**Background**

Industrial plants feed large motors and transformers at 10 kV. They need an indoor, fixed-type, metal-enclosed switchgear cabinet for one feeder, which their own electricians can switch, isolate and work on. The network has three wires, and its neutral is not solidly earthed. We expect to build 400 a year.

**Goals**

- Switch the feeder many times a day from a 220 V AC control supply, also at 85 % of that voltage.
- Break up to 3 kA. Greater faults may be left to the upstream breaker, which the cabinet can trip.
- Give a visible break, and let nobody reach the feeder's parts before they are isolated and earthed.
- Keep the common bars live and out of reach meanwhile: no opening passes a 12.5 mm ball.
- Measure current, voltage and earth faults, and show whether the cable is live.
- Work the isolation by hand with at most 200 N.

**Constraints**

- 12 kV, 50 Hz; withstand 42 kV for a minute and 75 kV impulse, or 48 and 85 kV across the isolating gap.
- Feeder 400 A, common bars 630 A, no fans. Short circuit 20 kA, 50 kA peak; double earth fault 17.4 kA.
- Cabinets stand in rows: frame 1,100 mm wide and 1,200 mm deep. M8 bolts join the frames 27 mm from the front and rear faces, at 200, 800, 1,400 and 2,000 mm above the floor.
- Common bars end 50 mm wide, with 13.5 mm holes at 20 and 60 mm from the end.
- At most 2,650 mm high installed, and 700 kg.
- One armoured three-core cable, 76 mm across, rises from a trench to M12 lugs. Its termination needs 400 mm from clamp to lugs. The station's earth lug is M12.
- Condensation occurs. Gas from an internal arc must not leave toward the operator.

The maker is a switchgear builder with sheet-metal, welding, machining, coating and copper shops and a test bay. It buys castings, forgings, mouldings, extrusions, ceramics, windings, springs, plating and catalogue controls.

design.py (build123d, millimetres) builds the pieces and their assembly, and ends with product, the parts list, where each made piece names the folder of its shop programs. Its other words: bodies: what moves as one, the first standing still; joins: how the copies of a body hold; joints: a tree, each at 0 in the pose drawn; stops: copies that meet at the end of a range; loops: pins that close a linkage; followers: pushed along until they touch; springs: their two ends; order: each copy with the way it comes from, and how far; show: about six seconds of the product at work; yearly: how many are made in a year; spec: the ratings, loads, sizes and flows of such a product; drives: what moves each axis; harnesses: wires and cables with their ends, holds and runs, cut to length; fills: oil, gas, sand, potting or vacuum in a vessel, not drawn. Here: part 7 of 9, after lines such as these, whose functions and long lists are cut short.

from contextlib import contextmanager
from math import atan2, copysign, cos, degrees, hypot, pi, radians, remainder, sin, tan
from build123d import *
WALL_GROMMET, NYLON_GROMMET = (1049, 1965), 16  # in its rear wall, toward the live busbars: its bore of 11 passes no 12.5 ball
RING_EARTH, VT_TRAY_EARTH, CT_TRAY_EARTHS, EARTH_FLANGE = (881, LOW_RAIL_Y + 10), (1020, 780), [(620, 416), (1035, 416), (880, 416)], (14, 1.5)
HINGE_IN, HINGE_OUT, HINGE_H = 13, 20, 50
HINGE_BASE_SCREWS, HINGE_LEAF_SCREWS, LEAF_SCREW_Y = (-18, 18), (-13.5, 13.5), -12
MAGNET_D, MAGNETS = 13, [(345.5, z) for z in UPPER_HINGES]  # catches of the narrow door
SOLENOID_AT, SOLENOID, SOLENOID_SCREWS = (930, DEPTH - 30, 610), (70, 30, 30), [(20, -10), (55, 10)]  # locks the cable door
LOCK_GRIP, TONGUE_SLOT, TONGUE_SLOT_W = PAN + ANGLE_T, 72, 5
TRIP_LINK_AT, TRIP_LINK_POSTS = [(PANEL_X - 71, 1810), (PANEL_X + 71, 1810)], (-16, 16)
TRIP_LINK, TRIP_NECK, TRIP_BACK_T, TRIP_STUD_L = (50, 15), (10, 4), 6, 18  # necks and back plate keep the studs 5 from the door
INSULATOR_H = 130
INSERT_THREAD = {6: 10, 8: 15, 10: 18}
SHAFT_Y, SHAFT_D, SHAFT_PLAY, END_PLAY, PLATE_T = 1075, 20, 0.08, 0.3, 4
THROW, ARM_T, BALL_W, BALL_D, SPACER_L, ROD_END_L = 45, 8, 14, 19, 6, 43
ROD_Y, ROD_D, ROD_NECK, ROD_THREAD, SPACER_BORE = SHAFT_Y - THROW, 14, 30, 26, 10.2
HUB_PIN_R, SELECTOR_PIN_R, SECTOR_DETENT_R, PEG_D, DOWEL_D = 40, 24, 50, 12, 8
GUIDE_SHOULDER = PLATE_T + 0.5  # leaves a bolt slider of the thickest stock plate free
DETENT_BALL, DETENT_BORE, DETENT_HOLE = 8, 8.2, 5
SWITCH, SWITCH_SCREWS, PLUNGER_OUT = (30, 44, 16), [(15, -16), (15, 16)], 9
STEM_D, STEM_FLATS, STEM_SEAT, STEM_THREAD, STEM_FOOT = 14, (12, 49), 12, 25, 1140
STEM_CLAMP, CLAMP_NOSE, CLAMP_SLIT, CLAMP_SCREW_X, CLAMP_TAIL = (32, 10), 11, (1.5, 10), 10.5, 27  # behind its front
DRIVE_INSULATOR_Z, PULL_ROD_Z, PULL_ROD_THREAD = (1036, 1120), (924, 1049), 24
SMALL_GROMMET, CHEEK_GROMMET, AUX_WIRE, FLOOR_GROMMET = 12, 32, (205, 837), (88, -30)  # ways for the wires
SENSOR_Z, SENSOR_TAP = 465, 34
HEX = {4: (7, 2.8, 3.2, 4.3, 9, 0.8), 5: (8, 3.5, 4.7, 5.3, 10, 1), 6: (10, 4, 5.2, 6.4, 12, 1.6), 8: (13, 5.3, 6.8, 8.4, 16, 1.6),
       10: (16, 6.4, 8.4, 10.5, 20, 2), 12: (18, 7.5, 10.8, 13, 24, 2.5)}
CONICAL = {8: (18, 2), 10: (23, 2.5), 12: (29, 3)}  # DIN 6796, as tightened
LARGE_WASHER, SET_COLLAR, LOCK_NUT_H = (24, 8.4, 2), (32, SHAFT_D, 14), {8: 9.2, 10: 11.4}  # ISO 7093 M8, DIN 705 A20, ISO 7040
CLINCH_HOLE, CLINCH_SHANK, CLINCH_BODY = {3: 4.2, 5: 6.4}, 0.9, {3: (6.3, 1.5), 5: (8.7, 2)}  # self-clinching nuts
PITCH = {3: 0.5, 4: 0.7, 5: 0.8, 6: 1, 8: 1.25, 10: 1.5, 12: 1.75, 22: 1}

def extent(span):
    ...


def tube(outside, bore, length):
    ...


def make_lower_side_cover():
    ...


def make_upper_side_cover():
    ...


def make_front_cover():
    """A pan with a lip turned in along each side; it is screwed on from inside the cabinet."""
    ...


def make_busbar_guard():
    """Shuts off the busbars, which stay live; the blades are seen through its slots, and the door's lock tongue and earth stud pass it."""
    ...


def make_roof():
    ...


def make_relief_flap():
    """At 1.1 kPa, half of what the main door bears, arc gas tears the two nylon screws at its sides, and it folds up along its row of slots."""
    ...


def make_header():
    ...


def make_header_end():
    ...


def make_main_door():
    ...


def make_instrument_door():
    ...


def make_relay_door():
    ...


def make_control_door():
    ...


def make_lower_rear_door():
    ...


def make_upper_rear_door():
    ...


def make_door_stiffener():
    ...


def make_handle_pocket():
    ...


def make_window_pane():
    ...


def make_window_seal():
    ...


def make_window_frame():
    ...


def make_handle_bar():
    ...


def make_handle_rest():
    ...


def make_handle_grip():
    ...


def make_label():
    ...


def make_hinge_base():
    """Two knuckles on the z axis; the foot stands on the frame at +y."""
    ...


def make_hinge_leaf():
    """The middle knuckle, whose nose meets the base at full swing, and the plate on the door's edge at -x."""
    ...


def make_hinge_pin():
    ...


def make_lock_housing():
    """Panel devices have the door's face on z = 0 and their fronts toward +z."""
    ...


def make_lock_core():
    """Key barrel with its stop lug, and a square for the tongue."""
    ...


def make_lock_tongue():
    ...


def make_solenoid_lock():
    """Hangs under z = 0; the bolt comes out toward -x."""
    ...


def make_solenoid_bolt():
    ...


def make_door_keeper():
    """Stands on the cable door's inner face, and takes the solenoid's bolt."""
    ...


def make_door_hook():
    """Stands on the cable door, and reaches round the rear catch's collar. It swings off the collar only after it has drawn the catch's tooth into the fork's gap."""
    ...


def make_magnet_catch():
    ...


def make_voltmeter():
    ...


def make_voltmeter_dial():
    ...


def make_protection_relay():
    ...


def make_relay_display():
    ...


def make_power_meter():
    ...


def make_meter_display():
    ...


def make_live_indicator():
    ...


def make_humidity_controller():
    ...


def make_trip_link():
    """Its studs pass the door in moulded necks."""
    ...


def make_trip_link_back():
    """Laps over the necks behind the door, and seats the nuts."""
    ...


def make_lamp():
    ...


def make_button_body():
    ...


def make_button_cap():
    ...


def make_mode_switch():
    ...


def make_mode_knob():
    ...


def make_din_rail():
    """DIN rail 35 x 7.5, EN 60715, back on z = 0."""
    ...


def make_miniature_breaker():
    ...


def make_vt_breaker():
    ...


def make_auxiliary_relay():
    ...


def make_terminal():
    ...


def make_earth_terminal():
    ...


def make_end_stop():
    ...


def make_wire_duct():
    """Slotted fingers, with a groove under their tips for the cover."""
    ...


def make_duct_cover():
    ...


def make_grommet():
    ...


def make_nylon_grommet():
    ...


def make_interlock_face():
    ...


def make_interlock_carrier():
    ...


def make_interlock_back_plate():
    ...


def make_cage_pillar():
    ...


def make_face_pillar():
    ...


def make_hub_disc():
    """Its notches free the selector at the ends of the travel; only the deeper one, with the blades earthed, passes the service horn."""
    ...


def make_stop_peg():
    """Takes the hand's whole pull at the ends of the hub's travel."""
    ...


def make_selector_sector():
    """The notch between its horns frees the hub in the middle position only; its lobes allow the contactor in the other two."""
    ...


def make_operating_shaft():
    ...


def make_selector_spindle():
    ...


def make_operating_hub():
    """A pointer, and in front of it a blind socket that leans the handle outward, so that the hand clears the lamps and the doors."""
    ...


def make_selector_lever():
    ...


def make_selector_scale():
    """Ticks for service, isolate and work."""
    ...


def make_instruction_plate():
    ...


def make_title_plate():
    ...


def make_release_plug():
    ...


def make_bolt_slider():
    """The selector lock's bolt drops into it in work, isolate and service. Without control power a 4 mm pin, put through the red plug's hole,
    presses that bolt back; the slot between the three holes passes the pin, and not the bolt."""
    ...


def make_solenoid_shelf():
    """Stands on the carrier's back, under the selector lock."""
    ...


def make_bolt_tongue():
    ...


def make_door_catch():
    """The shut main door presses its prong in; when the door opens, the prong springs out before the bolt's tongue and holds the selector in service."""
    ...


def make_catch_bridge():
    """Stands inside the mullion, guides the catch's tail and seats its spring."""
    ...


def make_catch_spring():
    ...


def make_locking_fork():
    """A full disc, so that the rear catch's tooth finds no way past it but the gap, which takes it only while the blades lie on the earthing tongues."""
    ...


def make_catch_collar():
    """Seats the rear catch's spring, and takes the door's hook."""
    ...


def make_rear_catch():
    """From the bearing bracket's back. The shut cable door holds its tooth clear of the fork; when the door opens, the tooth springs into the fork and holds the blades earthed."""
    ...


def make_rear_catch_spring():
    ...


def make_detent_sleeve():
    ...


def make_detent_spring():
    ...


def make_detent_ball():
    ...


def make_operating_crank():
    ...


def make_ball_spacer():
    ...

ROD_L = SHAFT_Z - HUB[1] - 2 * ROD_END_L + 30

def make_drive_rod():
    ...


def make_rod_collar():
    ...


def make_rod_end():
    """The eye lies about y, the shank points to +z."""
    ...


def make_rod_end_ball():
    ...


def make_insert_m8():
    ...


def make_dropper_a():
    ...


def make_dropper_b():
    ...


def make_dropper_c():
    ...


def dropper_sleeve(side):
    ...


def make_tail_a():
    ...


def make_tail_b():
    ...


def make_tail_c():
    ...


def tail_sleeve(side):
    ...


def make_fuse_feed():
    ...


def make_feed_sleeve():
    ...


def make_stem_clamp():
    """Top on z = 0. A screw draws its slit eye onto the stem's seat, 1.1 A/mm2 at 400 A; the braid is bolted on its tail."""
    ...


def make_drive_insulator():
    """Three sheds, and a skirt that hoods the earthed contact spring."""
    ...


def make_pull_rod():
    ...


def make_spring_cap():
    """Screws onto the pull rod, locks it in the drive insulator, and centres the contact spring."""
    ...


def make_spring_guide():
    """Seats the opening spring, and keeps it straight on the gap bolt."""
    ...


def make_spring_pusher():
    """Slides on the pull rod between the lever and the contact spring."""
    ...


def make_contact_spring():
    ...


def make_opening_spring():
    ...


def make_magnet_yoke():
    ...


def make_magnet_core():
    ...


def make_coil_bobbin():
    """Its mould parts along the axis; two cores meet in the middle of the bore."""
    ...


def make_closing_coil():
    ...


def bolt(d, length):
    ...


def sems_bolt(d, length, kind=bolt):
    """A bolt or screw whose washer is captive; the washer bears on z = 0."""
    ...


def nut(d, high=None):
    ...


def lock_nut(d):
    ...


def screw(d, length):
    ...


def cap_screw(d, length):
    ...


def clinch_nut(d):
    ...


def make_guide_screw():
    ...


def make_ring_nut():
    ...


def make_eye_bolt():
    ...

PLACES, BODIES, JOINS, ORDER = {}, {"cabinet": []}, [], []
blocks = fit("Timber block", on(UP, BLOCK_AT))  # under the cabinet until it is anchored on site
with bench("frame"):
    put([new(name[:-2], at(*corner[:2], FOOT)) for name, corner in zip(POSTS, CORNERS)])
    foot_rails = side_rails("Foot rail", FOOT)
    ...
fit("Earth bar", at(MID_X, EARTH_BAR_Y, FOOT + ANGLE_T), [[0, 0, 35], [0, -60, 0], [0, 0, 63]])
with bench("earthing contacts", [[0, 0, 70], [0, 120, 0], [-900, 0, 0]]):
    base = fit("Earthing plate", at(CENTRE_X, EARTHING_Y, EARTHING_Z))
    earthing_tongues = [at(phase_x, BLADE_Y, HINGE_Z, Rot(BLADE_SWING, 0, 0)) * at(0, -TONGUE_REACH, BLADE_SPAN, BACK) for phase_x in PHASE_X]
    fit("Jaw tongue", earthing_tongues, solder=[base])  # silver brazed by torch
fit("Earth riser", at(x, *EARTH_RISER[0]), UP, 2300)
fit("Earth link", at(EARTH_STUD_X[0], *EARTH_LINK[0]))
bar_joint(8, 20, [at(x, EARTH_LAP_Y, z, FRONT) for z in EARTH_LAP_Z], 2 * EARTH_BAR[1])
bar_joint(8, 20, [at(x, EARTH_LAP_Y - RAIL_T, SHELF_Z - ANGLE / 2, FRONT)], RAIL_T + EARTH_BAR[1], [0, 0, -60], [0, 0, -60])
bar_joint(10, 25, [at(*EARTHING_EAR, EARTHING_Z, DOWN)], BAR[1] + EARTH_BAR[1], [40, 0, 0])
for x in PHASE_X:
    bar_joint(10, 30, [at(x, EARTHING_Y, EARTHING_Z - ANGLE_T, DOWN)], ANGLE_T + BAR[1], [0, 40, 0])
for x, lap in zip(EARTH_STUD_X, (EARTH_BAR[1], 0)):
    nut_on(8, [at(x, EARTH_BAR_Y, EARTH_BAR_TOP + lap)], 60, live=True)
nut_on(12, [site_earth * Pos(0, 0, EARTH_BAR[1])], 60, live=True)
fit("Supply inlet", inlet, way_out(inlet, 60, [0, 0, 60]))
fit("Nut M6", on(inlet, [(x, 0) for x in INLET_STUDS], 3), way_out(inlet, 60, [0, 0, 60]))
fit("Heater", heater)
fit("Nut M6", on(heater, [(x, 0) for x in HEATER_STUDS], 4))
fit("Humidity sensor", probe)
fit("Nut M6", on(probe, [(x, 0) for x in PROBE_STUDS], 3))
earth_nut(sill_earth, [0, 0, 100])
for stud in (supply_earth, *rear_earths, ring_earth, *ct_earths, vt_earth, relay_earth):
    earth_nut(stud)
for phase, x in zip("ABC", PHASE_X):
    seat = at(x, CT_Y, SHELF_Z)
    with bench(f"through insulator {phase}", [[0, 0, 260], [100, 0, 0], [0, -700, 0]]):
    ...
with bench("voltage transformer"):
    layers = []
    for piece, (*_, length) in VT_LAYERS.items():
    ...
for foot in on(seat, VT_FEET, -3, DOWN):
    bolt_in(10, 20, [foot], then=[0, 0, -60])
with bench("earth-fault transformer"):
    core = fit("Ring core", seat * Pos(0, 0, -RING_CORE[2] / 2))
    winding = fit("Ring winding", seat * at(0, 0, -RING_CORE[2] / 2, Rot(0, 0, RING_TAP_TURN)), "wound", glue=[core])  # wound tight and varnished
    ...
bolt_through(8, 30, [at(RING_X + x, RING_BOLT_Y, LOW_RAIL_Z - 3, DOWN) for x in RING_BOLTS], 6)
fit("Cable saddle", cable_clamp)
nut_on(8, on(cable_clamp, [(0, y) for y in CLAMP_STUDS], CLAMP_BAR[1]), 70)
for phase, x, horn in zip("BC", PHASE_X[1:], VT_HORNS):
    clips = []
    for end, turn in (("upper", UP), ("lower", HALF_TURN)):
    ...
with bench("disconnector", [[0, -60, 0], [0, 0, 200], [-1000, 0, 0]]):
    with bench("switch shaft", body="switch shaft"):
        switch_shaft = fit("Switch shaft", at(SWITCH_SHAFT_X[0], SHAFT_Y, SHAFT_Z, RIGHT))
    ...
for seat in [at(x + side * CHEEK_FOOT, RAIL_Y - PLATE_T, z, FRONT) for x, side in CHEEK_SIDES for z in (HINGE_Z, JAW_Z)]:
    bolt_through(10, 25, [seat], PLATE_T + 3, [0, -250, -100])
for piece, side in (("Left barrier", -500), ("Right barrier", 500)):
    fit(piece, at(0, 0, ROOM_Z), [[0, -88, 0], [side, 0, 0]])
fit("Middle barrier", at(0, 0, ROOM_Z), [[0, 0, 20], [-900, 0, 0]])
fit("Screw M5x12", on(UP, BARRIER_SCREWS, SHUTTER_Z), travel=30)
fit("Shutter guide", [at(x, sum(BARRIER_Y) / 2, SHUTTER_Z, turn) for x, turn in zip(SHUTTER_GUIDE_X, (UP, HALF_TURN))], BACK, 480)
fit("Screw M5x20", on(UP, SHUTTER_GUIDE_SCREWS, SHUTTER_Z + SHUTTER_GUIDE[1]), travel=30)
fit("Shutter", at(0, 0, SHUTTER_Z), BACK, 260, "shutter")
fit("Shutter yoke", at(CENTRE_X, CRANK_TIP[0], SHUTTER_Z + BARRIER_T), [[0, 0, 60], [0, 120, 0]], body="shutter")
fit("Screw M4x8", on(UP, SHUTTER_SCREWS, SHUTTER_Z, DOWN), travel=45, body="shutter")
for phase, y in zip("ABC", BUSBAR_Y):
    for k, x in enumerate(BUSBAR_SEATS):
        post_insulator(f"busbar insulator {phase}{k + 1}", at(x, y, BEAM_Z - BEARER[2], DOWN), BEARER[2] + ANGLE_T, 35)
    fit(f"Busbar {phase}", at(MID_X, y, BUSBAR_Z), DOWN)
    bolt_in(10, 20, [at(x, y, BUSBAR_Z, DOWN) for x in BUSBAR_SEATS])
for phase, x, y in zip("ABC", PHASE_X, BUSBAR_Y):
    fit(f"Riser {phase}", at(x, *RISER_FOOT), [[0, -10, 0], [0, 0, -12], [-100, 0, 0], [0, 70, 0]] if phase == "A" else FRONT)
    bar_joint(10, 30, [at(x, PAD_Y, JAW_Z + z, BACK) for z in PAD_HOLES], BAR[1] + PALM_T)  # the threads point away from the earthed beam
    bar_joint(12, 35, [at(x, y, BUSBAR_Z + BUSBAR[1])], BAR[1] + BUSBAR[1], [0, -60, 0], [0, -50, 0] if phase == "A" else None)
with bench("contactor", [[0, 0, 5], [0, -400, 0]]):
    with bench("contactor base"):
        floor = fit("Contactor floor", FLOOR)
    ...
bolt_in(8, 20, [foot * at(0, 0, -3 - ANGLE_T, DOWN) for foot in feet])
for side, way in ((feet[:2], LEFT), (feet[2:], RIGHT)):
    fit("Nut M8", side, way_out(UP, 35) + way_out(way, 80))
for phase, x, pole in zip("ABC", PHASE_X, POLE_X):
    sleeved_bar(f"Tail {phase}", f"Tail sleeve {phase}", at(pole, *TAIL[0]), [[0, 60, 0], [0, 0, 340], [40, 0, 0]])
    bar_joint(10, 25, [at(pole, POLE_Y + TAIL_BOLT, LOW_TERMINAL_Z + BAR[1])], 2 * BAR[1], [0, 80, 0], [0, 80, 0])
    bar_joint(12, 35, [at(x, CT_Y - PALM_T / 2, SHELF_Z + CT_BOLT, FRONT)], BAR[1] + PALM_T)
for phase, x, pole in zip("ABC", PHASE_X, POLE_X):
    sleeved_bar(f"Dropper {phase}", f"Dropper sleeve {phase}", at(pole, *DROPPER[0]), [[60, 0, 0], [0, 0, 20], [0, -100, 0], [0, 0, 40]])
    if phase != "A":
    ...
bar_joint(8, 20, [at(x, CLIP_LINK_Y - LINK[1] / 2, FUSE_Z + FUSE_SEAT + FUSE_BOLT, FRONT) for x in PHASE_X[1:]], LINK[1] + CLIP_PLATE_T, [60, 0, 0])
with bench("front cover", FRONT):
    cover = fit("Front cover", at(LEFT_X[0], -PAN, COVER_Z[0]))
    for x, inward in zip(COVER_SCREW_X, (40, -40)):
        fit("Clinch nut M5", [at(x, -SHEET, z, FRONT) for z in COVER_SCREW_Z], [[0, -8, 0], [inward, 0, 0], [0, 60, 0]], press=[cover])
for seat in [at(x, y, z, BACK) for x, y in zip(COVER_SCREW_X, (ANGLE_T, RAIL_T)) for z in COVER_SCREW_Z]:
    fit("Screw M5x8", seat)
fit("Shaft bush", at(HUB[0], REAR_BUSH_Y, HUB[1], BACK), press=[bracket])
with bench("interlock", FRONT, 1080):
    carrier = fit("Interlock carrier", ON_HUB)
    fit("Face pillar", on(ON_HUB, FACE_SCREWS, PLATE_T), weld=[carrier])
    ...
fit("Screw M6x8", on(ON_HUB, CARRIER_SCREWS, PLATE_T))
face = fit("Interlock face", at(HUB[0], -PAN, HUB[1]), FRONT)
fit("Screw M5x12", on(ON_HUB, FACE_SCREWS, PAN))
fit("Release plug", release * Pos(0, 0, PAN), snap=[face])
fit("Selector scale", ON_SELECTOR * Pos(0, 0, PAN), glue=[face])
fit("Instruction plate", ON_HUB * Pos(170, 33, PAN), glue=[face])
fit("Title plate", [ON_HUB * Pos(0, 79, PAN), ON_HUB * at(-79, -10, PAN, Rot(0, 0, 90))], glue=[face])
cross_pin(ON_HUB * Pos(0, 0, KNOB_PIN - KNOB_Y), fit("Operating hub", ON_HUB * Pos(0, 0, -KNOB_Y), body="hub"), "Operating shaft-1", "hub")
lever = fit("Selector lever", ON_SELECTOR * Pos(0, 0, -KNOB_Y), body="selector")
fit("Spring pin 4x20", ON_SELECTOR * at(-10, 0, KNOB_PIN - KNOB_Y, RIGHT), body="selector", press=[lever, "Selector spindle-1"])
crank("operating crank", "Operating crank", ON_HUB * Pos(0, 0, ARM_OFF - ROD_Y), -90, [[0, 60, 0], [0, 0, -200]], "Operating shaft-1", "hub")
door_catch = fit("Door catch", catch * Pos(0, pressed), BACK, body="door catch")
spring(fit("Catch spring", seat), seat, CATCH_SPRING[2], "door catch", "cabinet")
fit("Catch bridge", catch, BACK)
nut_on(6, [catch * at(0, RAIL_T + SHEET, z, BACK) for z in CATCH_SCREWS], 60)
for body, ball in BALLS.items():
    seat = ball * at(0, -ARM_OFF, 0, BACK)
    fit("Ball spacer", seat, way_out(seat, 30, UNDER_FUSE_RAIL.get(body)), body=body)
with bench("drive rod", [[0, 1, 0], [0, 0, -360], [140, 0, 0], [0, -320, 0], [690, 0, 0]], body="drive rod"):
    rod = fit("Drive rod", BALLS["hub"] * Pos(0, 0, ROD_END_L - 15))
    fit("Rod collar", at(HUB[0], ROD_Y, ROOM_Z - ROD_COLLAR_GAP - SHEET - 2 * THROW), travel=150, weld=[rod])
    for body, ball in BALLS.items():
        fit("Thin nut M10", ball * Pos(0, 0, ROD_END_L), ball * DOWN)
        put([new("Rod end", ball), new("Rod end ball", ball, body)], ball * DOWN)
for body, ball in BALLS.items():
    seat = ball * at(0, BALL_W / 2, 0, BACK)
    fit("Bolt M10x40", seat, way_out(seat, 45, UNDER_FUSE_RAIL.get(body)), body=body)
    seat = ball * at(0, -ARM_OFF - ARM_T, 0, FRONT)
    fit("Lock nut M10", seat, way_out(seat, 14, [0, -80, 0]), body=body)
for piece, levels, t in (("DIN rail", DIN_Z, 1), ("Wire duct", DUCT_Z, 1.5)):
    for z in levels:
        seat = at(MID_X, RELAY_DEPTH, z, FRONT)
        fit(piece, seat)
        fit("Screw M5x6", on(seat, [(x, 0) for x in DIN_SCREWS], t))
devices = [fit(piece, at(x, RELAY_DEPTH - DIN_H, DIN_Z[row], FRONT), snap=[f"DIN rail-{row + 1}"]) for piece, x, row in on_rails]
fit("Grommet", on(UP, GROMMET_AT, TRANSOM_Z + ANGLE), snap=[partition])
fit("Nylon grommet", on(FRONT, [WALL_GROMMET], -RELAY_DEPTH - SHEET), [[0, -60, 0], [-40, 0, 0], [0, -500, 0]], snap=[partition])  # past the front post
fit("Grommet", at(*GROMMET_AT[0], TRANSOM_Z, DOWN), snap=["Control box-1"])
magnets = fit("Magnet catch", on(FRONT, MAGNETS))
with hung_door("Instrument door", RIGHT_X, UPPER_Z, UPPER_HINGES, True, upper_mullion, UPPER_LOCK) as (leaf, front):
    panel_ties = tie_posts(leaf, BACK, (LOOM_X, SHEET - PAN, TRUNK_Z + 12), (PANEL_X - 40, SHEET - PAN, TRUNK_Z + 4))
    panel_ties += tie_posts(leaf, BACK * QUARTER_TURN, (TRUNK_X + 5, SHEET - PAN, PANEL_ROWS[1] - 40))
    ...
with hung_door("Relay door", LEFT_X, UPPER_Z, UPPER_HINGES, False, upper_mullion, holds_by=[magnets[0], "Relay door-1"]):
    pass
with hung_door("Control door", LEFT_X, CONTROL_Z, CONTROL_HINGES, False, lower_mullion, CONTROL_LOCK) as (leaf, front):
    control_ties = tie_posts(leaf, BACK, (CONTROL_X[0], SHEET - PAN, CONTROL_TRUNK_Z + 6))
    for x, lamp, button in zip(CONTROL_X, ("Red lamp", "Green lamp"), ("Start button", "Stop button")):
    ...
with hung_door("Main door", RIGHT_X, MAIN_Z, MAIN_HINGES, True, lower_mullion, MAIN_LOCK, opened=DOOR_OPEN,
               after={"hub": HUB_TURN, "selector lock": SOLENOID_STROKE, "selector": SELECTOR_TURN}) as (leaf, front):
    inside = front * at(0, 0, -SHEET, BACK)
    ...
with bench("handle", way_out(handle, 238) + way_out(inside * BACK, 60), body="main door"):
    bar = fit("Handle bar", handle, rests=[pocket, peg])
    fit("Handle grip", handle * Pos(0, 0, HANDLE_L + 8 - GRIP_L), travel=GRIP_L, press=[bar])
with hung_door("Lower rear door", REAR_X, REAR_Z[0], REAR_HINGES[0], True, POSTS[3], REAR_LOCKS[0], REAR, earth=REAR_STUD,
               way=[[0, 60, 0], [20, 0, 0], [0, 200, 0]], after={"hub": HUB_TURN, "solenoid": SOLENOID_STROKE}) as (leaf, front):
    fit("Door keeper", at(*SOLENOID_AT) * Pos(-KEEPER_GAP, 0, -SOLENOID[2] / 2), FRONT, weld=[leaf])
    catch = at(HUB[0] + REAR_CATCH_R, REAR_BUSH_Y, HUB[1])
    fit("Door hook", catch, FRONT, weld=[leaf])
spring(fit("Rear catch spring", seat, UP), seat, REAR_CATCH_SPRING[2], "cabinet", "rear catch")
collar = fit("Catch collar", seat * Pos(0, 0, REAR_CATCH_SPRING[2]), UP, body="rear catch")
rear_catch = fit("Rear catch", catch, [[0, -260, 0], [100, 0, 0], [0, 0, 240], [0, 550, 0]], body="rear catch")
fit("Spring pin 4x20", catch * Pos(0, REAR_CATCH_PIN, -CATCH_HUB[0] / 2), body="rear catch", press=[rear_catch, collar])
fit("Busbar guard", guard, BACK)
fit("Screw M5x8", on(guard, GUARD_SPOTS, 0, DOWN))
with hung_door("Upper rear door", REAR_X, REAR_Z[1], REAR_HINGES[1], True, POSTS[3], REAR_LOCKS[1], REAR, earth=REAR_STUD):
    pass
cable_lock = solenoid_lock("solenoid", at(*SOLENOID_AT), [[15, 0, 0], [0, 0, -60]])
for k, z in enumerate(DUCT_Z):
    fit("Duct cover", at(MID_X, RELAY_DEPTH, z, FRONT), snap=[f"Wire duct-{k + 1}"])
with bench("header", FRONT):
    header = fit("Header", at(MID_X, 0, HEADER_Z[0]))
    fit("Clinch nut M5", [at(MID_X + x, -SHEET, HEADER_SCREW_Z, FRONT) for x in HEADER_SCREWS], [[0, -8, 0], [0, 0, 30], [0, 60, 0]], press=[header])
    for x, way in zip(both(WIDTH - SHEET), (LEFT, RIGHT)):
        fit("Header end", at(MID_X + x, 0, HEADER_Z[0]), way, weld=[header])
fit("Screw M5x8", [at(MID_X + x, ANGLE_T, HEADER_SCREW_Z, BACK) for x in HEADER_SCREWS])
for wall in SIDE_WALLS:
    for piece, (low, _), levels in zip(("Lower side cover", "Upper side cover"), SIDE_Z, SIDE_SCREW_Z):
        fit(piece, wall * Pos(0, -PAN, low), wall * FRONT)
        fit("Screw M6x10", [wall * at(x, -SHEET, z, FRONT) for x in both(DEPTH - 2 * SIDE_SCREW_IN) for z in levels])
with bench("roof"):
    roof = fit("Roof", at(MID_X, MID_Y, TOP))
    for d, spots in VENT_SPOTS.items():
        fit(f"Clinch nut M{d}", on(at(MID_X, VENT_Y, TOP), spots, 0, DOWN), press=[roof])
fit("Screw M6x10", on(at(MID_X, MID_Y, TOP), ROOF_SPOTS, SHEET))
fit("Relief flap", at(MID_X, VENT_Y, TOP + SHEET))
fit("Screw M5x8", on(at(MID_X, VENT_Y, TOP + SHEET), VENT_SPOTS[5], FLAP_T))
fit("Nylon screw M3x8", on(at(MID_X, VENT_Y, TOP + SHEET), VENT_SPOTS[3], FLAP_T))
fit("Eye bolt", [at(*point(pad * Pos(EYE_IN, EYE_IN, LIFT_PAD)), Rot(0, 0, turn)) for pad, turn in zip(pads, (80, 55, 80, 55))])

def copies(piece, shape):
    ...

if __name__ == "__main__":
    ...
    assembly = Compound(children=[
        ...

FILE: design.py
        *copies("Stem clamp", make_stem_clamp()),  # Stem clamp
        *copies("Cap screw M5x20", cap_screw(5, 20)),  # Cap screw M5x20
        *copies("Thin nut M10", nut(10, 5)),  # Thin nut M10
        *copies("Insert M8", make_insert_m8()),  # Insert M8
        *copies("Drive insulator", make_drive_insulator()),  # Drive insulator
        *copies("Pull rod", make_pull_rod()),  # Pull rod
        *copies("Spring cap", make_spring_cap()),  # Spring cap
        *copies("Sems cap screw M6x20", sems_bolt(6, 20, cap_screw)),  # Sems cap screw M6x20
        *copies("Contact spring", make_contact_spring()),  # Contact spring
        *copies("Spring pusher", make_spring_pusher()),  # Spring pusher
        *copies("Magnet yoke", make_magnet_yoke()),  # Magnet yoke
        *copies("Coil bobbin", make_coil_bobbin()),  # Coil bobbin
        *copies("Closing coil", make_closing_coil()),  # Closing coil
        *copies("Magnet core", make_magnet_core()),  # Magnet core
        *copies("Bolt M8x140", bolt(8, 140)),  # Bolt M8x140
        *copies("Spring guide", make_spring_guide()),  # Spring guide
        *copies("Opening spring", make_opening_spring()),  # Opening spring
        *copies("Tail A", make_tail_a()),  # Tail A
        *copies("Tail sleeve A", tail_sleeve(-1)),  # Tail sleeve A
        *copies("Tail B", make_tail_b()),  # Tail B
        *copies("Tail sleeve B", tail_sleeve(0)),  # Tail sleeve B
        *copies("Tail C", make_tail_c()),  # Tail C
        *copies("Tail sleeve C", tail_sleeve(1)),  # Tail sleeve C
        *copies("Dropper A", make_dropper_a()),  # Dropper A
        *copies("Dropper sleeve A", dropper_sleeve(-1)),  # Dropper sleeve A
        *copies("Dropper B", make_dropper_b()),  # Dropper B
        *copies("Dropper sleeve B", dropper_sleeve(0)),  # Dropper sleeve B
        *copies("Fuse feed", make_fuse_feed()),  # Fuse feed
        *copies("Feed sleeve B", make_feed_sleeve()),  # Feed sleeve B
        *copies("Dropper C", make_dropper_c()),  # Dropper C
        *copies("Dropper sleeve C", dropper_sleeve(1)),  # Dropper sleeve C
        *copies("Feed sleeve C", make_feed_sleeve()),  # Feed sleeve C
        *copies("Front cover", make_front_cover()),  # Front cover
        *copies("Interlock carrier", make_interlock_carrier()),  # Interlock carrier
        *copies("Face pillar", make_face_pillar()),  # Face pillar
        *copies("Cage pillar", make_cage_pillar()),  # Cage pillar
        *copies("Solenoid shelf", make_solenoid_shelf()),  # Solenoid shelf
        *copies("Hub disc", make_hub_disc()),  # Hub disc
        *copies("Stop peg", make_stop_peg()),  # Stop peg
        *copies("Dowel 8x18", tube(DOWEL_D, 0, 18)),  # Dowel 8x18
        *copies("Operating shaft", make_operating_shaft()),  # Operating shaft
        *copies("Selector sector", make_selector_sector()),  # Selector sector
        *copies("Selector spindle", make_selector_spindle()),  # Selector spindle
        *copies("Interlock back plate", make_interlock_back_plate()),  # Interlock back plate
        *copies("Detent sleeve", make_detent_sleeve()),  # Detent sleeve
        *copies("Detent spring", make_detent_spring()),  # Detent spring
        *copies("Detent ball", make_detent_ball()),  # Detent ball
        *copies("Screw M5x12", screw(5, 12)),  # Screw M5x12
        *copies("Bolt slider", make_bolt_slider()),  # Bolt slider
        *copies("Guide screw", make_guide_screw()),  # Guide screw
        *copies("Locking fork", make_locking_fork()),  # Locking fork
        *copies("Interlock face", make_interlock_face()),  # Interlock face
        *copies("Bolt tongue", make_bolt_tongue()),  # Bolt tongue
        *copies("Release plug", make_release_plug()),  # Release plug
        *copies("Selector scale", make_selector_scale()),  # Selector scale
        *copies("Instruction plate", make_instruction_plate()),  # Instruction plate
        *copies("Title plate", make_title_plate()),  # Title plate
        *copies("Operating hub", make_operating_hub()),  # Operating hub
        *copies("Selector lever", make_selector_lever()),  # Selector lever
        *copies("Spring pin 4x20", tube(4, 0, 20)),  # Spring pin 4x20
        *copies("Operating crank", make_operating_crank()),  # Operating crank
        *copies("Door catch", make_door_catch()),  # Door catch
        *copies("Catch spring", make_catch_spring()),  # Catch spring
        *copies("Catch bridge", make_catch_bridge()),  # Catch bridge
        *copies("Rear catch spring", make_rear_catch_spring()),  # Rear catch spring
        *copies("Catch collar", make_catch_collar()),  # Catch collar
        *copies("Rear catch", make_rear_catch()),  # Rear catch
        *copies("Ball spacer", make_ball_spacer()),  # Ball spacer
        *copies("Drive rod", make_drive_rod()),  # Drive rod
        *copies("Rod collar", make_rod_collar()),  # Rod collar
        *copies("Rod end", make_rod_end()),  # Rod end
        *copies("Rod end ball", make_rod_end_ball()),  # Rod end ball
        *copies("Bolt M10x40", bolt(10, 40)),  # Bolt M10x40
        *copies("Lock nut M10", lock_nut(10)),  # Lock nut M10
        *copies("DIN rail", make_din_rail()),  # DIN rail
        *copies("Wire duct", make_wire_duct()),  # Wire duct
        *copies("Miniature breaker", make_miniature_breaker()),  # Miniature breaker
        *copies("VT breaker", make_vt_breaker()),  # VT breaker
        *copies("Auxiliary relay", make_auxiliary_relay()),  # Auxiliary relay
        *copies("Terminal", make_terminal()),  # Terminal
        *copies("Earth terminal", make_earth_terminal()),  # Earth terminal
        *copies("End stop", make_end_stop()),  # End stop
        *copies("Grommet", make_grommet()),  # Grommet
        *copies("Nylon grommet", make_nylon_grommet()),  # Nylon grommet
        *copies("Magnet catch", make_magnet_catch()),  # Magnet catch
        *copies("Hinge base", make_hinge_base()),  # Hinge base
        *copies("Instrument door", make_instrument_door()),  # Instrument door
        *copies("Voltmeter", make_voltmeter()),  # Voltmeter
        *copies("Voltmeter dial", make_voltmeter_dial()),  # Voltmeter dial
        *copies("Protection relay", make_protection_relay()),  # Protection relay
        *copies("Relay display", make_relay_display()),  # Relay display
        *copies("Power meter", make_power_meter()),  # Power meter
        *copies("Meter display", make_meter_display()),  # Meter display
        *copies("Live indicator", make_live_indicator()),  # Live indicator
        *copies("Humidity controller", make_humidity_controller()),  # Humidity controller
        *copies("Trip link", make_trip_link()),  # Trip link
        *copies("Trip link back", make_trip_link_back()),  # Trip link back
        *copies("Nut M4", nut(4)),  # Nut M4
        *copies("Label", make_label()),  # Label
        *copies("Hinge leaf", make_hinge_leaf()),  # Hinge leaf
        *copies("Screw M5x6", screw(5, 6)),  # Screw M5x6
        *copies("Lock core", make_lock_core()),  # Lock core
        *copies("Lock housing", make_lock_housing()),  # Lock housing
        *copies("Ring nut", make_ring_nut()),  # Ring nut
        *copies("Lock tongue", make_lock_tongue()),  # Lock tongue
        *copies("Hinge pin", make_hinge_pin()),  # Hinge pin
        *copies("Relay door", make_relay_door()),  # Relay door
        *copies("Control door", make_control_door()),  # Control door
        *copies("Red lamp", make_lamp()),  # Red lamp
        *copies("Start button cap", make_button_cap()),  # Start button cap
        *copies("Start button", make_button_body()),  # Start button
        *copies("Green lamp", make_lamp()),  # Green lamp
        *copies("Stop button cap", make_button_cap()),  # Stop button cap
        *copies("Stop button", make_button_body()),  # Stop button
        *copies("Mode knob", make_mode_knob()),  # Mode knob
        *copies("Mode switch", make_mode_switch()),  # Mode switch
        *copies("Main door", make_main_door()),  # Main door
        *copies("Door stiffener", make_door_stiffener()),  # Door stiffener
        *copies("Handle rest", make_handle_rest()),  # Handle rest
        *copies("Handle pocket", make_handle_pocket()),  # Handle pocket
        *copies("Window seal", make_window_seal()),  # Window seal
        *copies("Window pane", make_window_pane()),  # Window pane
        *copies("Window frame", make_window_frame()),  # Window frame
        *copies("Handle bar", make_handle_bar()),  # Handle bar
        *copies("Handle grip", make_handle_grip()),  # Handle grip
        *copies("Lower rear door", make_lower_rear_door()),  # Lower rear door
        *copies("Door keeper", make_door_keeper()),  # Door keeper
        *copies("Door hook", make_door_hook()),  # Door hook
        *copies("Busbar guard", make_busbar_guard()),  # Busbar guard
        *copies("Upper rear door", make_upper_rear_door()),  # Upper rear door
        *copies("Solenoid bolt", make_solenoid_bolt()),  # Solenoid bolt
        *copies("Solenoid lock", make_solenoid_lock()),  # Solenoid lock
        *copies("Duct cover", make_duct_cover()),  # Duct cover
        *copies("Header", make_header()),  # Header
        *copies("Header end", make_header_end()),  # Header end
        *copies("Lower side cover", make_lower_side_cover()),  # Lower side cover
        *copies("Screw M6x10", screw(6, 10)),  # Screw M6x10
        *copies("Upper side cover", make_upper_side_cover()),  # Upper side cover
        *copies("Roof", make_roof()),  # Roof
        *copies("Clinch nut M3", clinch_nut(3)),  # Clinch nut M3
        *copies("Relief flap", make_relief_flap()),  # Relief flap
        *copies("Nylon screw M3x8", screw(3, 8)),  # Nylon screw M3x8
        *copies("Eye bolt", make_eye_bolt()),  # Eye bolt
    ])

# ---------------------------------------------------------------- product
GREY, BLUE, CREAM, RED_RESIN = "#cfd0cb paint", "#39405a paint", "#e3dfc8 paint", "#7d1d18 plastic"
WHITE, BLACK = "#f1efec plastic", "#1c1c1e plastic"
PHASE_COLOURS = {"A": "#b09a35 plastic", "B": "#1f7a68 plastic", "C": "#c8484a plastic"}

MADE = {  # material and finish: pieces
    ("mild steel S235", GREY): [
        "Front left post", "Front right post", "Rear left post", "Rear right post", "Foot rail", "Cross rail", "Side rail", "Eave rail", "Head rail",
        "Rear top rail", "Lock bracket", "Low rail", "Shelf beam", "Busbar beam", "Lower mullion", "Upper mullion", "Column rail", "Bearing bracket", "Lifting pad",
        "CT tray", "VT tray", "Sensor rail", "Fuse rail", "Switch rail", "Side upright", "Side stay", "Wiring rail", "Earthing rail", "Ring bracket",
        "Insulator bearer", "Cable bracket", "Handle rest", "Door keeper", "Door hook", "Catch guide"],
    ("steel DC01", GREY): [
        "Tie post", "Control box", "Relay partition", "Relay side plate", "Instrument door", "Relay door", "Control door", "Main door", "Lower rear door",
        "Upper rear door", "Door stiffener", "Handle pocket", "Front cover", "Busbar guard", "Lower side cover", "Upper side cover", "Roof", "Relief flap",
        "Busbar floor", "Floor ledge", "Lower side sheet", "Middle side sheet", "Upper side sheet", "Tongue box"],
    ("steel DC01", BLUE): ["Header", "Header end"],
    ("steel DC01", "black paint"): ["Window frame"],
    ("mild steel S235", CREAM): ["Contactor floor", "Magnet bed", "Left contactor cheek", "Right contactor cheek"],
    ("mild steel S235", "dark grey paint"): ["Switch beam", "Switch cheek", "Left switch cheek"],
    ("mild steel S235", "#b9b67c zinc"): ["Magnet yoke", "Magnet core", "Armature", "Rocker shaft", "Pole lever", "Auxiliary finger"],
    ("mild steel S235", "zinc steel"): [
        "Switch shaft", "Blade crank", "Drive crank", "Operating crank", "Shaft boss", "Stop peg", "Selector spindle", "Drive rod", "Hub disc",
        "Selector sector", "Interlock carrier", "Interlock back plate", "Face pillar", "Cage pillar", "Detent sleeve", "Bolt slider", "Bolt tongue", "Insulator cap",
        "Door catch", "Catch bridge", "Switch cam", "Cable saddle", "Solenoid shelf", "Locking fork", "Rear catch", "Rod collar", "Shutter yoke"],
    ("free-cutting steel 11SMnPb30", "zinc steel"): ["Link pin", "Shutter pin", "Catch collar", "Ball spacer", "Pull rod", "Spring pusher", "Spring cap"],
    ("steel C45", "zinc steel"): ["Operating shaft"],
    ("steel C45", "chrome"): ["Handle bar"],
    ("stainless steel 304", "chrome"): ["Interlock face", "Operating hub", "Selector lever"],
    ("stainless steel 316L", "stainless steel"): ["Bellows", "Vapour shield", "Bellows shield"],
    ("spring steel", "blackened steel"): ["Blade spring", "Contact spring", "Opening spring", "Detent spring", "Catch spring", "Rear catch spring"],
    ("aluminium 6061-T6", "aluminium"): ["Bushing flange", "Bushing cap"],
    ("bronze CuSn12", "bronze"): ["Shaft bush", "Rocker bush"],
    ("brass C360", "brass"): ["Insert M6", "Insert M8", "Insert M10", "Blade spacer", "Link bush", "Spring guide"],
    ("brass C260", "brass"): ["Armature shim"],
    ("phosphor bronze", "copper"): ["Fuse clip"],
    ("copper ETP", "copper"): ["Earth link", "Earth riser", "Clip plate", "Secondary lead", "VT primary lead", "Earth lead", "Core lead", "VT screen"],
    ("copper ETP", "tin"): [
        *[f"{bar} {phase}" for bar in ("Busbar", "Riser", "Dropper", "Tail") for phase in "ABC"], "Fuse feed", "VT link B", "VT link C", "Sensor link",
        "CT primary", "Bushing bar", "Top terminal", "Lower terminal", "Earth bar"],
    ("copper ETP", "silver"): ["Terminal pad", "Hinge tongue", "Jaw tongue", "Blade", "Earthing plate", "Stem clamp"],
    ("copper OFHC", "copper"): ["Fixed stem", "Moving stem"],
    ("copper-chromium contact", "copper"): ["Contact"],
    ("nickel alloy Kovar", "stainless steel"): ["Top lid", "Bottom lid"],
    ("copper winding", "copper"): ["CT winding", "Ring winding", "VT secondary", "VT primary"],
    ("copper winding", "#8d8a80 plastic"): ["Closing coil"],
    ("grain-oriented electrical steel", "steel"): ["CT core", "Ring core", "VT core half"],
    ("insulation winding", "#c9a66b plastic"): ["VT barrier"],
    ("filament-wound GRP", "#c9c08b plastic"): ["VT former"],
    ("GPO-3 laminate", "#9c3b32 plastic"): ["Left barrier", "Middle barrier", "Right barrier", "Shutter", "Shutter guide"],
    ("cement", "#8f8f8a plastic"): ["Insert cement", "Cap cement", "Flange cement", "Neck cement"],
    ("ceramic Al2O3", WHITE): ["Envelope"],
    ("porcelain", "#dedbd3 plastic"): ["Post insulator", "Switch insulator", "Wall bushing"],
    ("cast epoxy", RED_RESIN): ["CT body", "VT body", "Push link"],
    ("cast epoxy", "#c9a23a plastic"): ["Ring body"],
    ("BMC", "#deddd5 plastic"): ["Contactor deck", "Pole frame"],
    ("cast epoxy", WHITE): ["Drive insulator"],
    ("PBT-GF30 V0", WHITE): ["Coil bobbin", "Stem guide"],
    ("acrylic", WHITE): ["Label", "Title plate", "Instruction plate", "Selector scale"],
    ("rubber EPDM", "black rubber"): ["Window seal"],
    ("PC", "clear"): ["Window pane"],
    ("FR4", "#1e5a34 plastic"): ["Rectifier board"],
    ("pine", "pine"): ["Timber block"],
}


def thread(d, start, end, male=True):
    """A thread between two heights on the z axis, or between two points."""
    start, end = ([*p] if isinstance(p, tuple) else [0, 0, p] for p in (start, end))
    return {"male": male, "d": d, "pitch": PITCH[d], "from": start, "to": end}


def unit(name, material, finish, grams, *threads):
    return {"bought": name, "material": material, "finish": finish, "grams": grams, **({"threads": list(threads)} if threads else {})}


def standard(piece):
    """The catalogue entry of a screw, nut, washer, stud or pin, from its name."""
    kind, _, size = piece.rpartition(" ")
    norms = {"Bolt": "ISO4017", "Screw": "ISO7045", "Cap screw": "ISO4762", "Nut": "ISO4032", "Thin nut": "ISO4035", "Lock nut": "ISO7040", "Washer": "ISO7089", "Dowel": "ISO2338"}
    if kind in norms:
        return {"bought": f"{norms[kind]} {size}"}
    if kind == "Conical washer":
        outside, t = CONICAL[int(size[1:])]
        return unit(f"conical washer DIN 6796 {size}", "spring steel", "zinc steel", round(0.005 * outside**2 * t, 1))
    d, length = (int(n) for n in size.lstrip("M").split("x"))
    grams = round(0.006 * d * d * length, 1)
    if kind.startswith("Sems"):
        head = "hexagon bolt" if kind == "Sems bolt" else "socket cap screw"
        return unit(f"{head} with captive washer ISO 10644 {size}, 8.8", "bolt steel 23MnB4", "zinc steel", round(grams + 0.013 * d**3), thread(d, 0, HEX[d][5] - length))
    if kind == "Weld stud":
        return unit(f"weld stud ISO 13918 {'PD' if d > 8 else 'PT'} {size}", "mild steel S235", "zinc steel", grams, thread(d, 0, length))
    return unit(f"spring pin ISO 8752 {size}", "spring steel", "blackened steel", grams)


HINGE, CAM_LOCK, ROD_END = "loose-pin cabinet hinge 50 mm, 120 degrees", "quarter-turn cam lock 22 mm with friction spring", "rod end bearing SI10T/K, M10"
LIMIT_SWITCH, MODE_SWITCH = "plunger limit switch 250 V 5 A, changeover", "rotary cam switch 22 mm, 3 positions with detents, 250 V 10 A"
SOLENOID_LOCK, COPPER_BRAID = "solenoid bolt actuator 220 V 10 W, locks by its spring", "flexible copper braid 30 x 4 with pressed ends, 400 A"
VOLTMETER, RELAY, POWER_METER = "panel voltmeter 120 x 120, 0 to 12 kV, for 10 kV / 100 V", "feeder protection relay 220 V 10 W", "digital power meter 120 x 120, 220 V 5 W"
BOUGHT = {
    "Hinge base": unit(f"{HINGE}, frame half", "zinc", "chrome", 90, *[thread(5, (0, HINGE_OUT, z), (0, HINGE_OUT - 10, z), False) for z in HINGE_BASE_SCREWS]),
    "Hinge leaf": unit(f"{HINGE}, door half", "zinc", "chrome", 40, *[thread(5, (-12, HINGE_OUT + LEAF_SCREW_Y, z), (-7.5, HINGE_OUT + LEAF_SCREW_Y, z), False) for z in HINGE_LEAF_SCREWS]),
    "Hinge pin": unit("hinge pin 6 x 50 with head, knurled", "mild steel S235", "chrome", 12),
    "Lock housing": unit(CAM_LOCK, "zinc", "chrome", 45, thread(22, 0, -18)),
    "Lock core": unit(CAM_LOCK, "zinc", "chrome", 35, thread(6, -LOCK_GRIP - 2.8, 7 - LOCK_GRIP, False)),
    "Lock tongue": unit("cam lock tongue 58 mm", "steel DC01", "zinc steel", 30),
    "Ring nut": unit("panel nut M22x1", "brass C360", "zinc steel", 10, thread(22, 0, 6, False)),
    "Magnet catch": unit(f"pot magnet {MAGNET_D} x 23 with M4 stud", "mild steel S235", "zinc steel", 24, thread(4, 0, -6)),
    "Solenoid lock": unit(SOLENOID_LOCK, "mild steel S235", "zinc steel", 260, *[thread(4, (*spot, 0), (*spot, -9), False) for spot in SOLENOID_SCREWS]),
    "Solenoid bolt": unit(SOLENOID_LOCK, "stainless steel 430", "stainless steel", 35),
    "Earth stud": unit("earthing weld stud M6x20 with contact flange", "mild steel S235", "zinc steel", 6, thread(6, EARTH_FLANGE[1], 20)),
    "Eye bolt": unit("eye bolt DIN 580 M12", "mild steel S235", GREY, 180, thread(12, 0, -20)),
    "Guide screw": unit(f"shoulder screw 8 x {GUIDE_SHOULDER}, M6", "steel C45", "blackened steel", 7, thread(6, 0, -PLATE_T)),
    "Nylon screw M3x8": unit("nylon pan head screw M3x8", "PA6", WHITE, 0.1, thread(3, 0, -8)),
    "E-clip": {"bought": "DIN6799 6"},
    **{f"Clinch nut M{d}": {"bought": f"CLINCH M{d}"} for d in CLINCH_HOLE},
    "Set screw M6x8": {"bought": "ISO4026 M6x8"},
    "Set collar": unit("set collar DIN 705 A20", "free-cutting steel 11SMnPb30", "zinc steel", 52, thread(6, *[(0, -d / 2, SET_COLLAR[2] / 2) for d in SET_COLLAR[:2]], False)),
    "Large washer M8": unit("large washer ISO 7093 M8", "mild steel S235", "zinc steel", 6),
    "Rod end": unit(ROD_END, "steel C45", "zinc steel", 60, thread(10, ROD_END_L, ROD_END_L - 20, False)),
    "Rod end ball": unit(ROD_END, "bearing steel 100Cr6", "chrome", 16),
    "Detent ball": {"bought": f"BALL {DETENT_BALL}"},
    "Handle grip": unit("push-on grip 16 x 135", "rubber", "black rubber", 70),
    "Release plug": unit("snap-in blanking plug 22 mm", "PA6", "#c22c3a plastic", 3),
    "Grommet": unit("open grommet 32 mm", "rubber", "black rubber", 3),
    "Nylon grommet": unit(f"nylon snap-in grommet {NYLON_GROMMET} mm, bore 11 mm", "PA6", BLACK, 1),
    "Small grommet": unit(f"open grommet {SMALL_GROMMET} mm", "rubber", "black rubber", 1),
    "Cheek grommet": unit(f"open grommet {CHEEK_GROMMET} mm", "rubber", "black rubber", 2),
    "Blade bolt": unit("hexagon bolt with plain shank ISO 4014 M8x60", "bolt steel 23MnB4", "zinc steel", 29, thread(8, -38, -60)),
    "Core band": {**unit("tinned steel banding strap 16 x 0.5", "steel DC01", "tin", 34), "flexible": True},
    "Board spacer": unit("spacer 8 x 4.2 x 6", "PA6", WHITE, 0.3),
    "Voltmeter": unit(VOLTMETER, "ABS V0", BLACK, 380),
    "Voltmeter dial": unit(VOLTMETER, "ABS V0", "#e4e8f2 plastic", 20),
    "Protection relay": unit(RELAY, "PC-ABS V0", "#dcd8d4 plastic", 1400),
    "Relay display": unit(RELAY, "PC", "#6f8a86 plastic", 20),
    "Power meter": unit(POWER_METER, "ABS V0", "#55565a plastic", 450),
    "Meter display": unit(POWER_METER, "PC", BLACK, 40),
    "Live indicator": unit("live-line indicator 12 kV with two locking contacts, 220 V 3 W", "ABS V0", "#414144 plastic", 300),
    "Humidity controller": unit("humidity controller 96 x 48, 220 V 3 W", "ABS V0", "#8f8a89 plastic", 220),
    "Trip link": unit("trip isolating link 250 V 10 A", "PC V0", "#d9bdb6 plastic", 25, *[thread(4, (0, y, -TRIP_NECK[1]), (0, y, -TRIP_STUD_L)) for y in TRIP_LINK_POSTS]),
    "Trip link back": unit("insulating back plate 50 x 15 x 6 for two M4 studs", "PC V0", "#d9bdb6 plastic", 4),
    "Red lamp": unit("LED pilot lamp 22 mm red, 220 V 2 W", "PC V0", "#8e1425 plastic", 25, thread(22, 0, -20)),
    "Green lamp": unit("LED pilot lamp 22 mm green, 220 V 2 W", "PC V0", "#12594c plastic", 25, thread(22, 0, -20)),
    "Start button": unit("push button 22 mm, 1 NO, 250 V 10 A", "PC V0", "chrome", 45, thread(22, 0, -20)),
    "Start button cap": unit("push button 22 mm, 1 NO, 250 V 10 A", "PC V0", "#4c9e82 plastic", 3),
    "Stop button": unit("push button 22 mm, 1 NC, 250 V 10 A", "PC V0", "chrome", 45, thread(22, 0, -20)),
    "Stop button cap": unit("push button 22 mm, 1 NC, 250 V 10 A", "PC V0", "#b8464e plastic", 3),
    "Mode switch": unit(MODE_SWITCH, "PC V0", "#c3c3cf plastic", 110, thread(22, 0, -20)),
    "Mode knob": unit(MODE_SWITCH, "PC V0", "chrome", 10),
    "Limit switch": unit(LIMIT_SWITCH, "bakelite", BLACK, 35),
    "Switch plunger": unit(LIMIT_SWITCH, "stainless steel 304", "stainless steel", 4),
    "DIN rail": unit("DIN rail 35 x 7.5 x 800, slotted", "galvanised steel DX51D", "zinc steel", 270),
    "Wire duct": unit("slotted wire duct 60 x 40 x 800", "PVC", "#8a8d90 plastic", 170),
    "Duct cover": unit("wire duct cover 60 x 800", "PVC", "#8a8d90 plastic", 100),
    "Miniature breaker": unit("miniature circuit breaker 2-pole 400 V 6 A", "PA6 V0", WHITE, 220),
    "VT breaker": unit("miniature circuit breaker 1-pole 230 V 2 A", "PA6 V0", WHITE, 110),
    "Auxiliary relay": unit("control relay 220 V 4 W, 4 double-break contacts 10 A, for inductive direct current too", "PA6 V0", "#55565a plastic", 250),
    "Terminal": unit("rail terminal 4 mm2, 800 V 32 A", "PA6 V0", "#9a9c9e plastic", 9),
    "Earth terminal": unit("rail earth terminal 4 mm2", "PA6 V0", "#9bb52e plastic", 18),
    "End stop": unit("rail end stop", "PA6 V0", "#9a9c9e plastic", 8),
    "Supply inlet": unit("mains inlet terminal block with cover, L N PE, 220 V 16 A", "PA6 V0", WHITE, 50),
    "Humidity sensor": unit("condensation sensor 5 V with leads", "ABS V0", WHITE, 25),
    "Heater": unit("cabinet heater 220 V 100 W with thermostat and thermal fuse", "aluminium 6063-T6", "aluminium", 500),
    "Bridge rectifier": unit("bridge rectifier KBPC608, 800 V 6 A", "epoxy moulding compound", BLACK, 6),
    "Holding capacitor": unit("film capacitor 8 uF 450 V with foot", "PP V0", "#a8566e plastic", 70),
    "Damping resistor": unit("aluminium-housed wirewound resistor 68 ohm 50 W with leads", "aluminium 6063-T6", "aluminium", 75),
    "Coil terminal block": unit("covered terminal block 7-way, 400 V 15 A", "PA6 V0", WHITE, 60),
    "Braid": unit(COPPER_BRAID, "copper", "copper", 55),
    "Braid palm": unit(COPPER_BRAID, "copper", "tin", 28),
    "Fuse": unit("voltage transformer fuse 12 kV 0.5 A, 45 x 230", "porcelain", "#b9aaa0 plastic", 700),
    "Voltage sensor": unit("capacitive voltage sensor 12 kV, 100 x 130", "cast epoxy", RED_RESIN, 1200, thread(10, 0, 22, False), thread(10, INSULATOR_H, INSULATOR_H - 22, False),
                           thread(5, (0, SENSOR_TAP, 0), (0, SENSOR_TAP, 10), False)),
    **{f"{bar} sleeve {phase}": unit(f"heat-shrink busbar sleeve 12 kV, phase {phase}, {length} long", "TPE", PHASE_COLOURS[phase], round(length / 12))
       for bar, phases, length in (("Dropper", "ABC", 635), ("Tail", "ABC", 280), ("Feed", "BC", 70)) for phase in phases},
}

PIECES = {name: {"folder": name.lower().replace(" ", "_"), "material": material, "finish": finish} for (material, finish), names in MADE.items() for name in names}
PIECES |= BOUGHT

PIECES |= {name: standard(name) for name in PLACES if name not in PIECES}
PIECES["Fuse clip"]["flexible"] = True
for name, threads in {
    "Moving stem": [thread(10, -STEM_CLAMP[1] - 3, -STEM_CLAMP[1] - STEM_THREAD)],
    "Pull rod": [thread(8, 0, PULL_ROD_THREAD), thread(8, extent(PULL_ROD_Z), extent(PULL_ROD_Z) - PULL_ROD_THREAD)],
    "Spring cap": [thread(8, 0, -8, False)],
    "Drive rod": [thread(10, 0, ROD_THREAD), thread(10, ROD_L, ROD_L - ROD_THREAD)],
    **{f"Insert M{d}": [thread(d, 0, -deep, False)] for d, deep in INSERT_THREAD.items()},
}.items():
    PIECES[name]["threads"] = threads

# ---------------------------------------------------------------- wiring
# Supplies: 12 kV, 400 A on the busbars; 220 V AC control supply from the station, through the inlet block and up the front left post to three 6 A breakers;
# 100 V from the voltage transformer; 5 A from each core of the current transformers, and 1 A from the earth-fault ring.
# Breaker 1, closing: stop button, mode switch, start button or the protection relay's remote closing pulse and its link, selector switch,
# break contact of the trip relay K2, coil of K1. In either mode K1 holds itself from the stop button, through the protection relay's contact
# that opens on a remote order or when that relay fails. K1 feeds the rectifier board; the contactor's auxiliary switch puts the holding capacitor
# in series with the coils: 2.2 A to close, 0.5 A to hold. The capacitor's resistor keeps its discharge through that switch under 5 A,
# and the board's slow 0.8 A fuse clears a closing current that lasts. Two more contacts of K1, in series, break the coils' direct current
# against a varistor's 1 kV, so that they don't freewheel through the bridge: the contacts part at 0.4 m/s, and stand open after 15 ms.
# Breaker 1, tripping: the protection relay's trip contact pulls K2 through the other link, and K2 holds itself until the stop button is pressed.
# Over 4 kA the relay leaves the contactor shut, and trips the upstream breaker through two volt-free terminals.
# Breaker 1, position: the contactor's position switch lights the red lamp unless the contacts stand right open. Then it lights the green lamp,
# and, through a contact of the live indicator that is made while the cable is dead, draws the selector lock.
# Breaker 2: protection relay, power meter, and the live indicator, which reads the three voltage sensors:
# the cable door's solenoid is drawn while the cable is dead and the disconnector is earthed.
# Breaker 3: humidity controller, its sensor, and the 100 W heater.
# Breaker 4: the unearthed leg of the voltage transformer, to the meters and the protection relay.
HARNESSES = []
X_WAY, Y_WAY, Z_WAY = [1, 0, 0], [0, 1, 0], [0, 0, 1]
CURRENT, CONTROL, NEUTRAL, SIGNAL, EARTH = "2.5 mm2 black", "1 mm2 black", "1 mm2 blue", "1 mm2 white", "2.5 mm2 green-yellow"
COIL_AMPS, HEATER_AMPS = 2.2, 0.5
SWITCH_GLAND = Pos(SWITCH[0] - 5, 0, SWITCH[2])
WIRE_BEND, CABLE_BEND, TERMINAL_L = 8, 43, {"ferrule": 5, "ring": 8}
CORE_COLOURS = ("brown", "blue", "black", "grey", "white", "red", "orange")
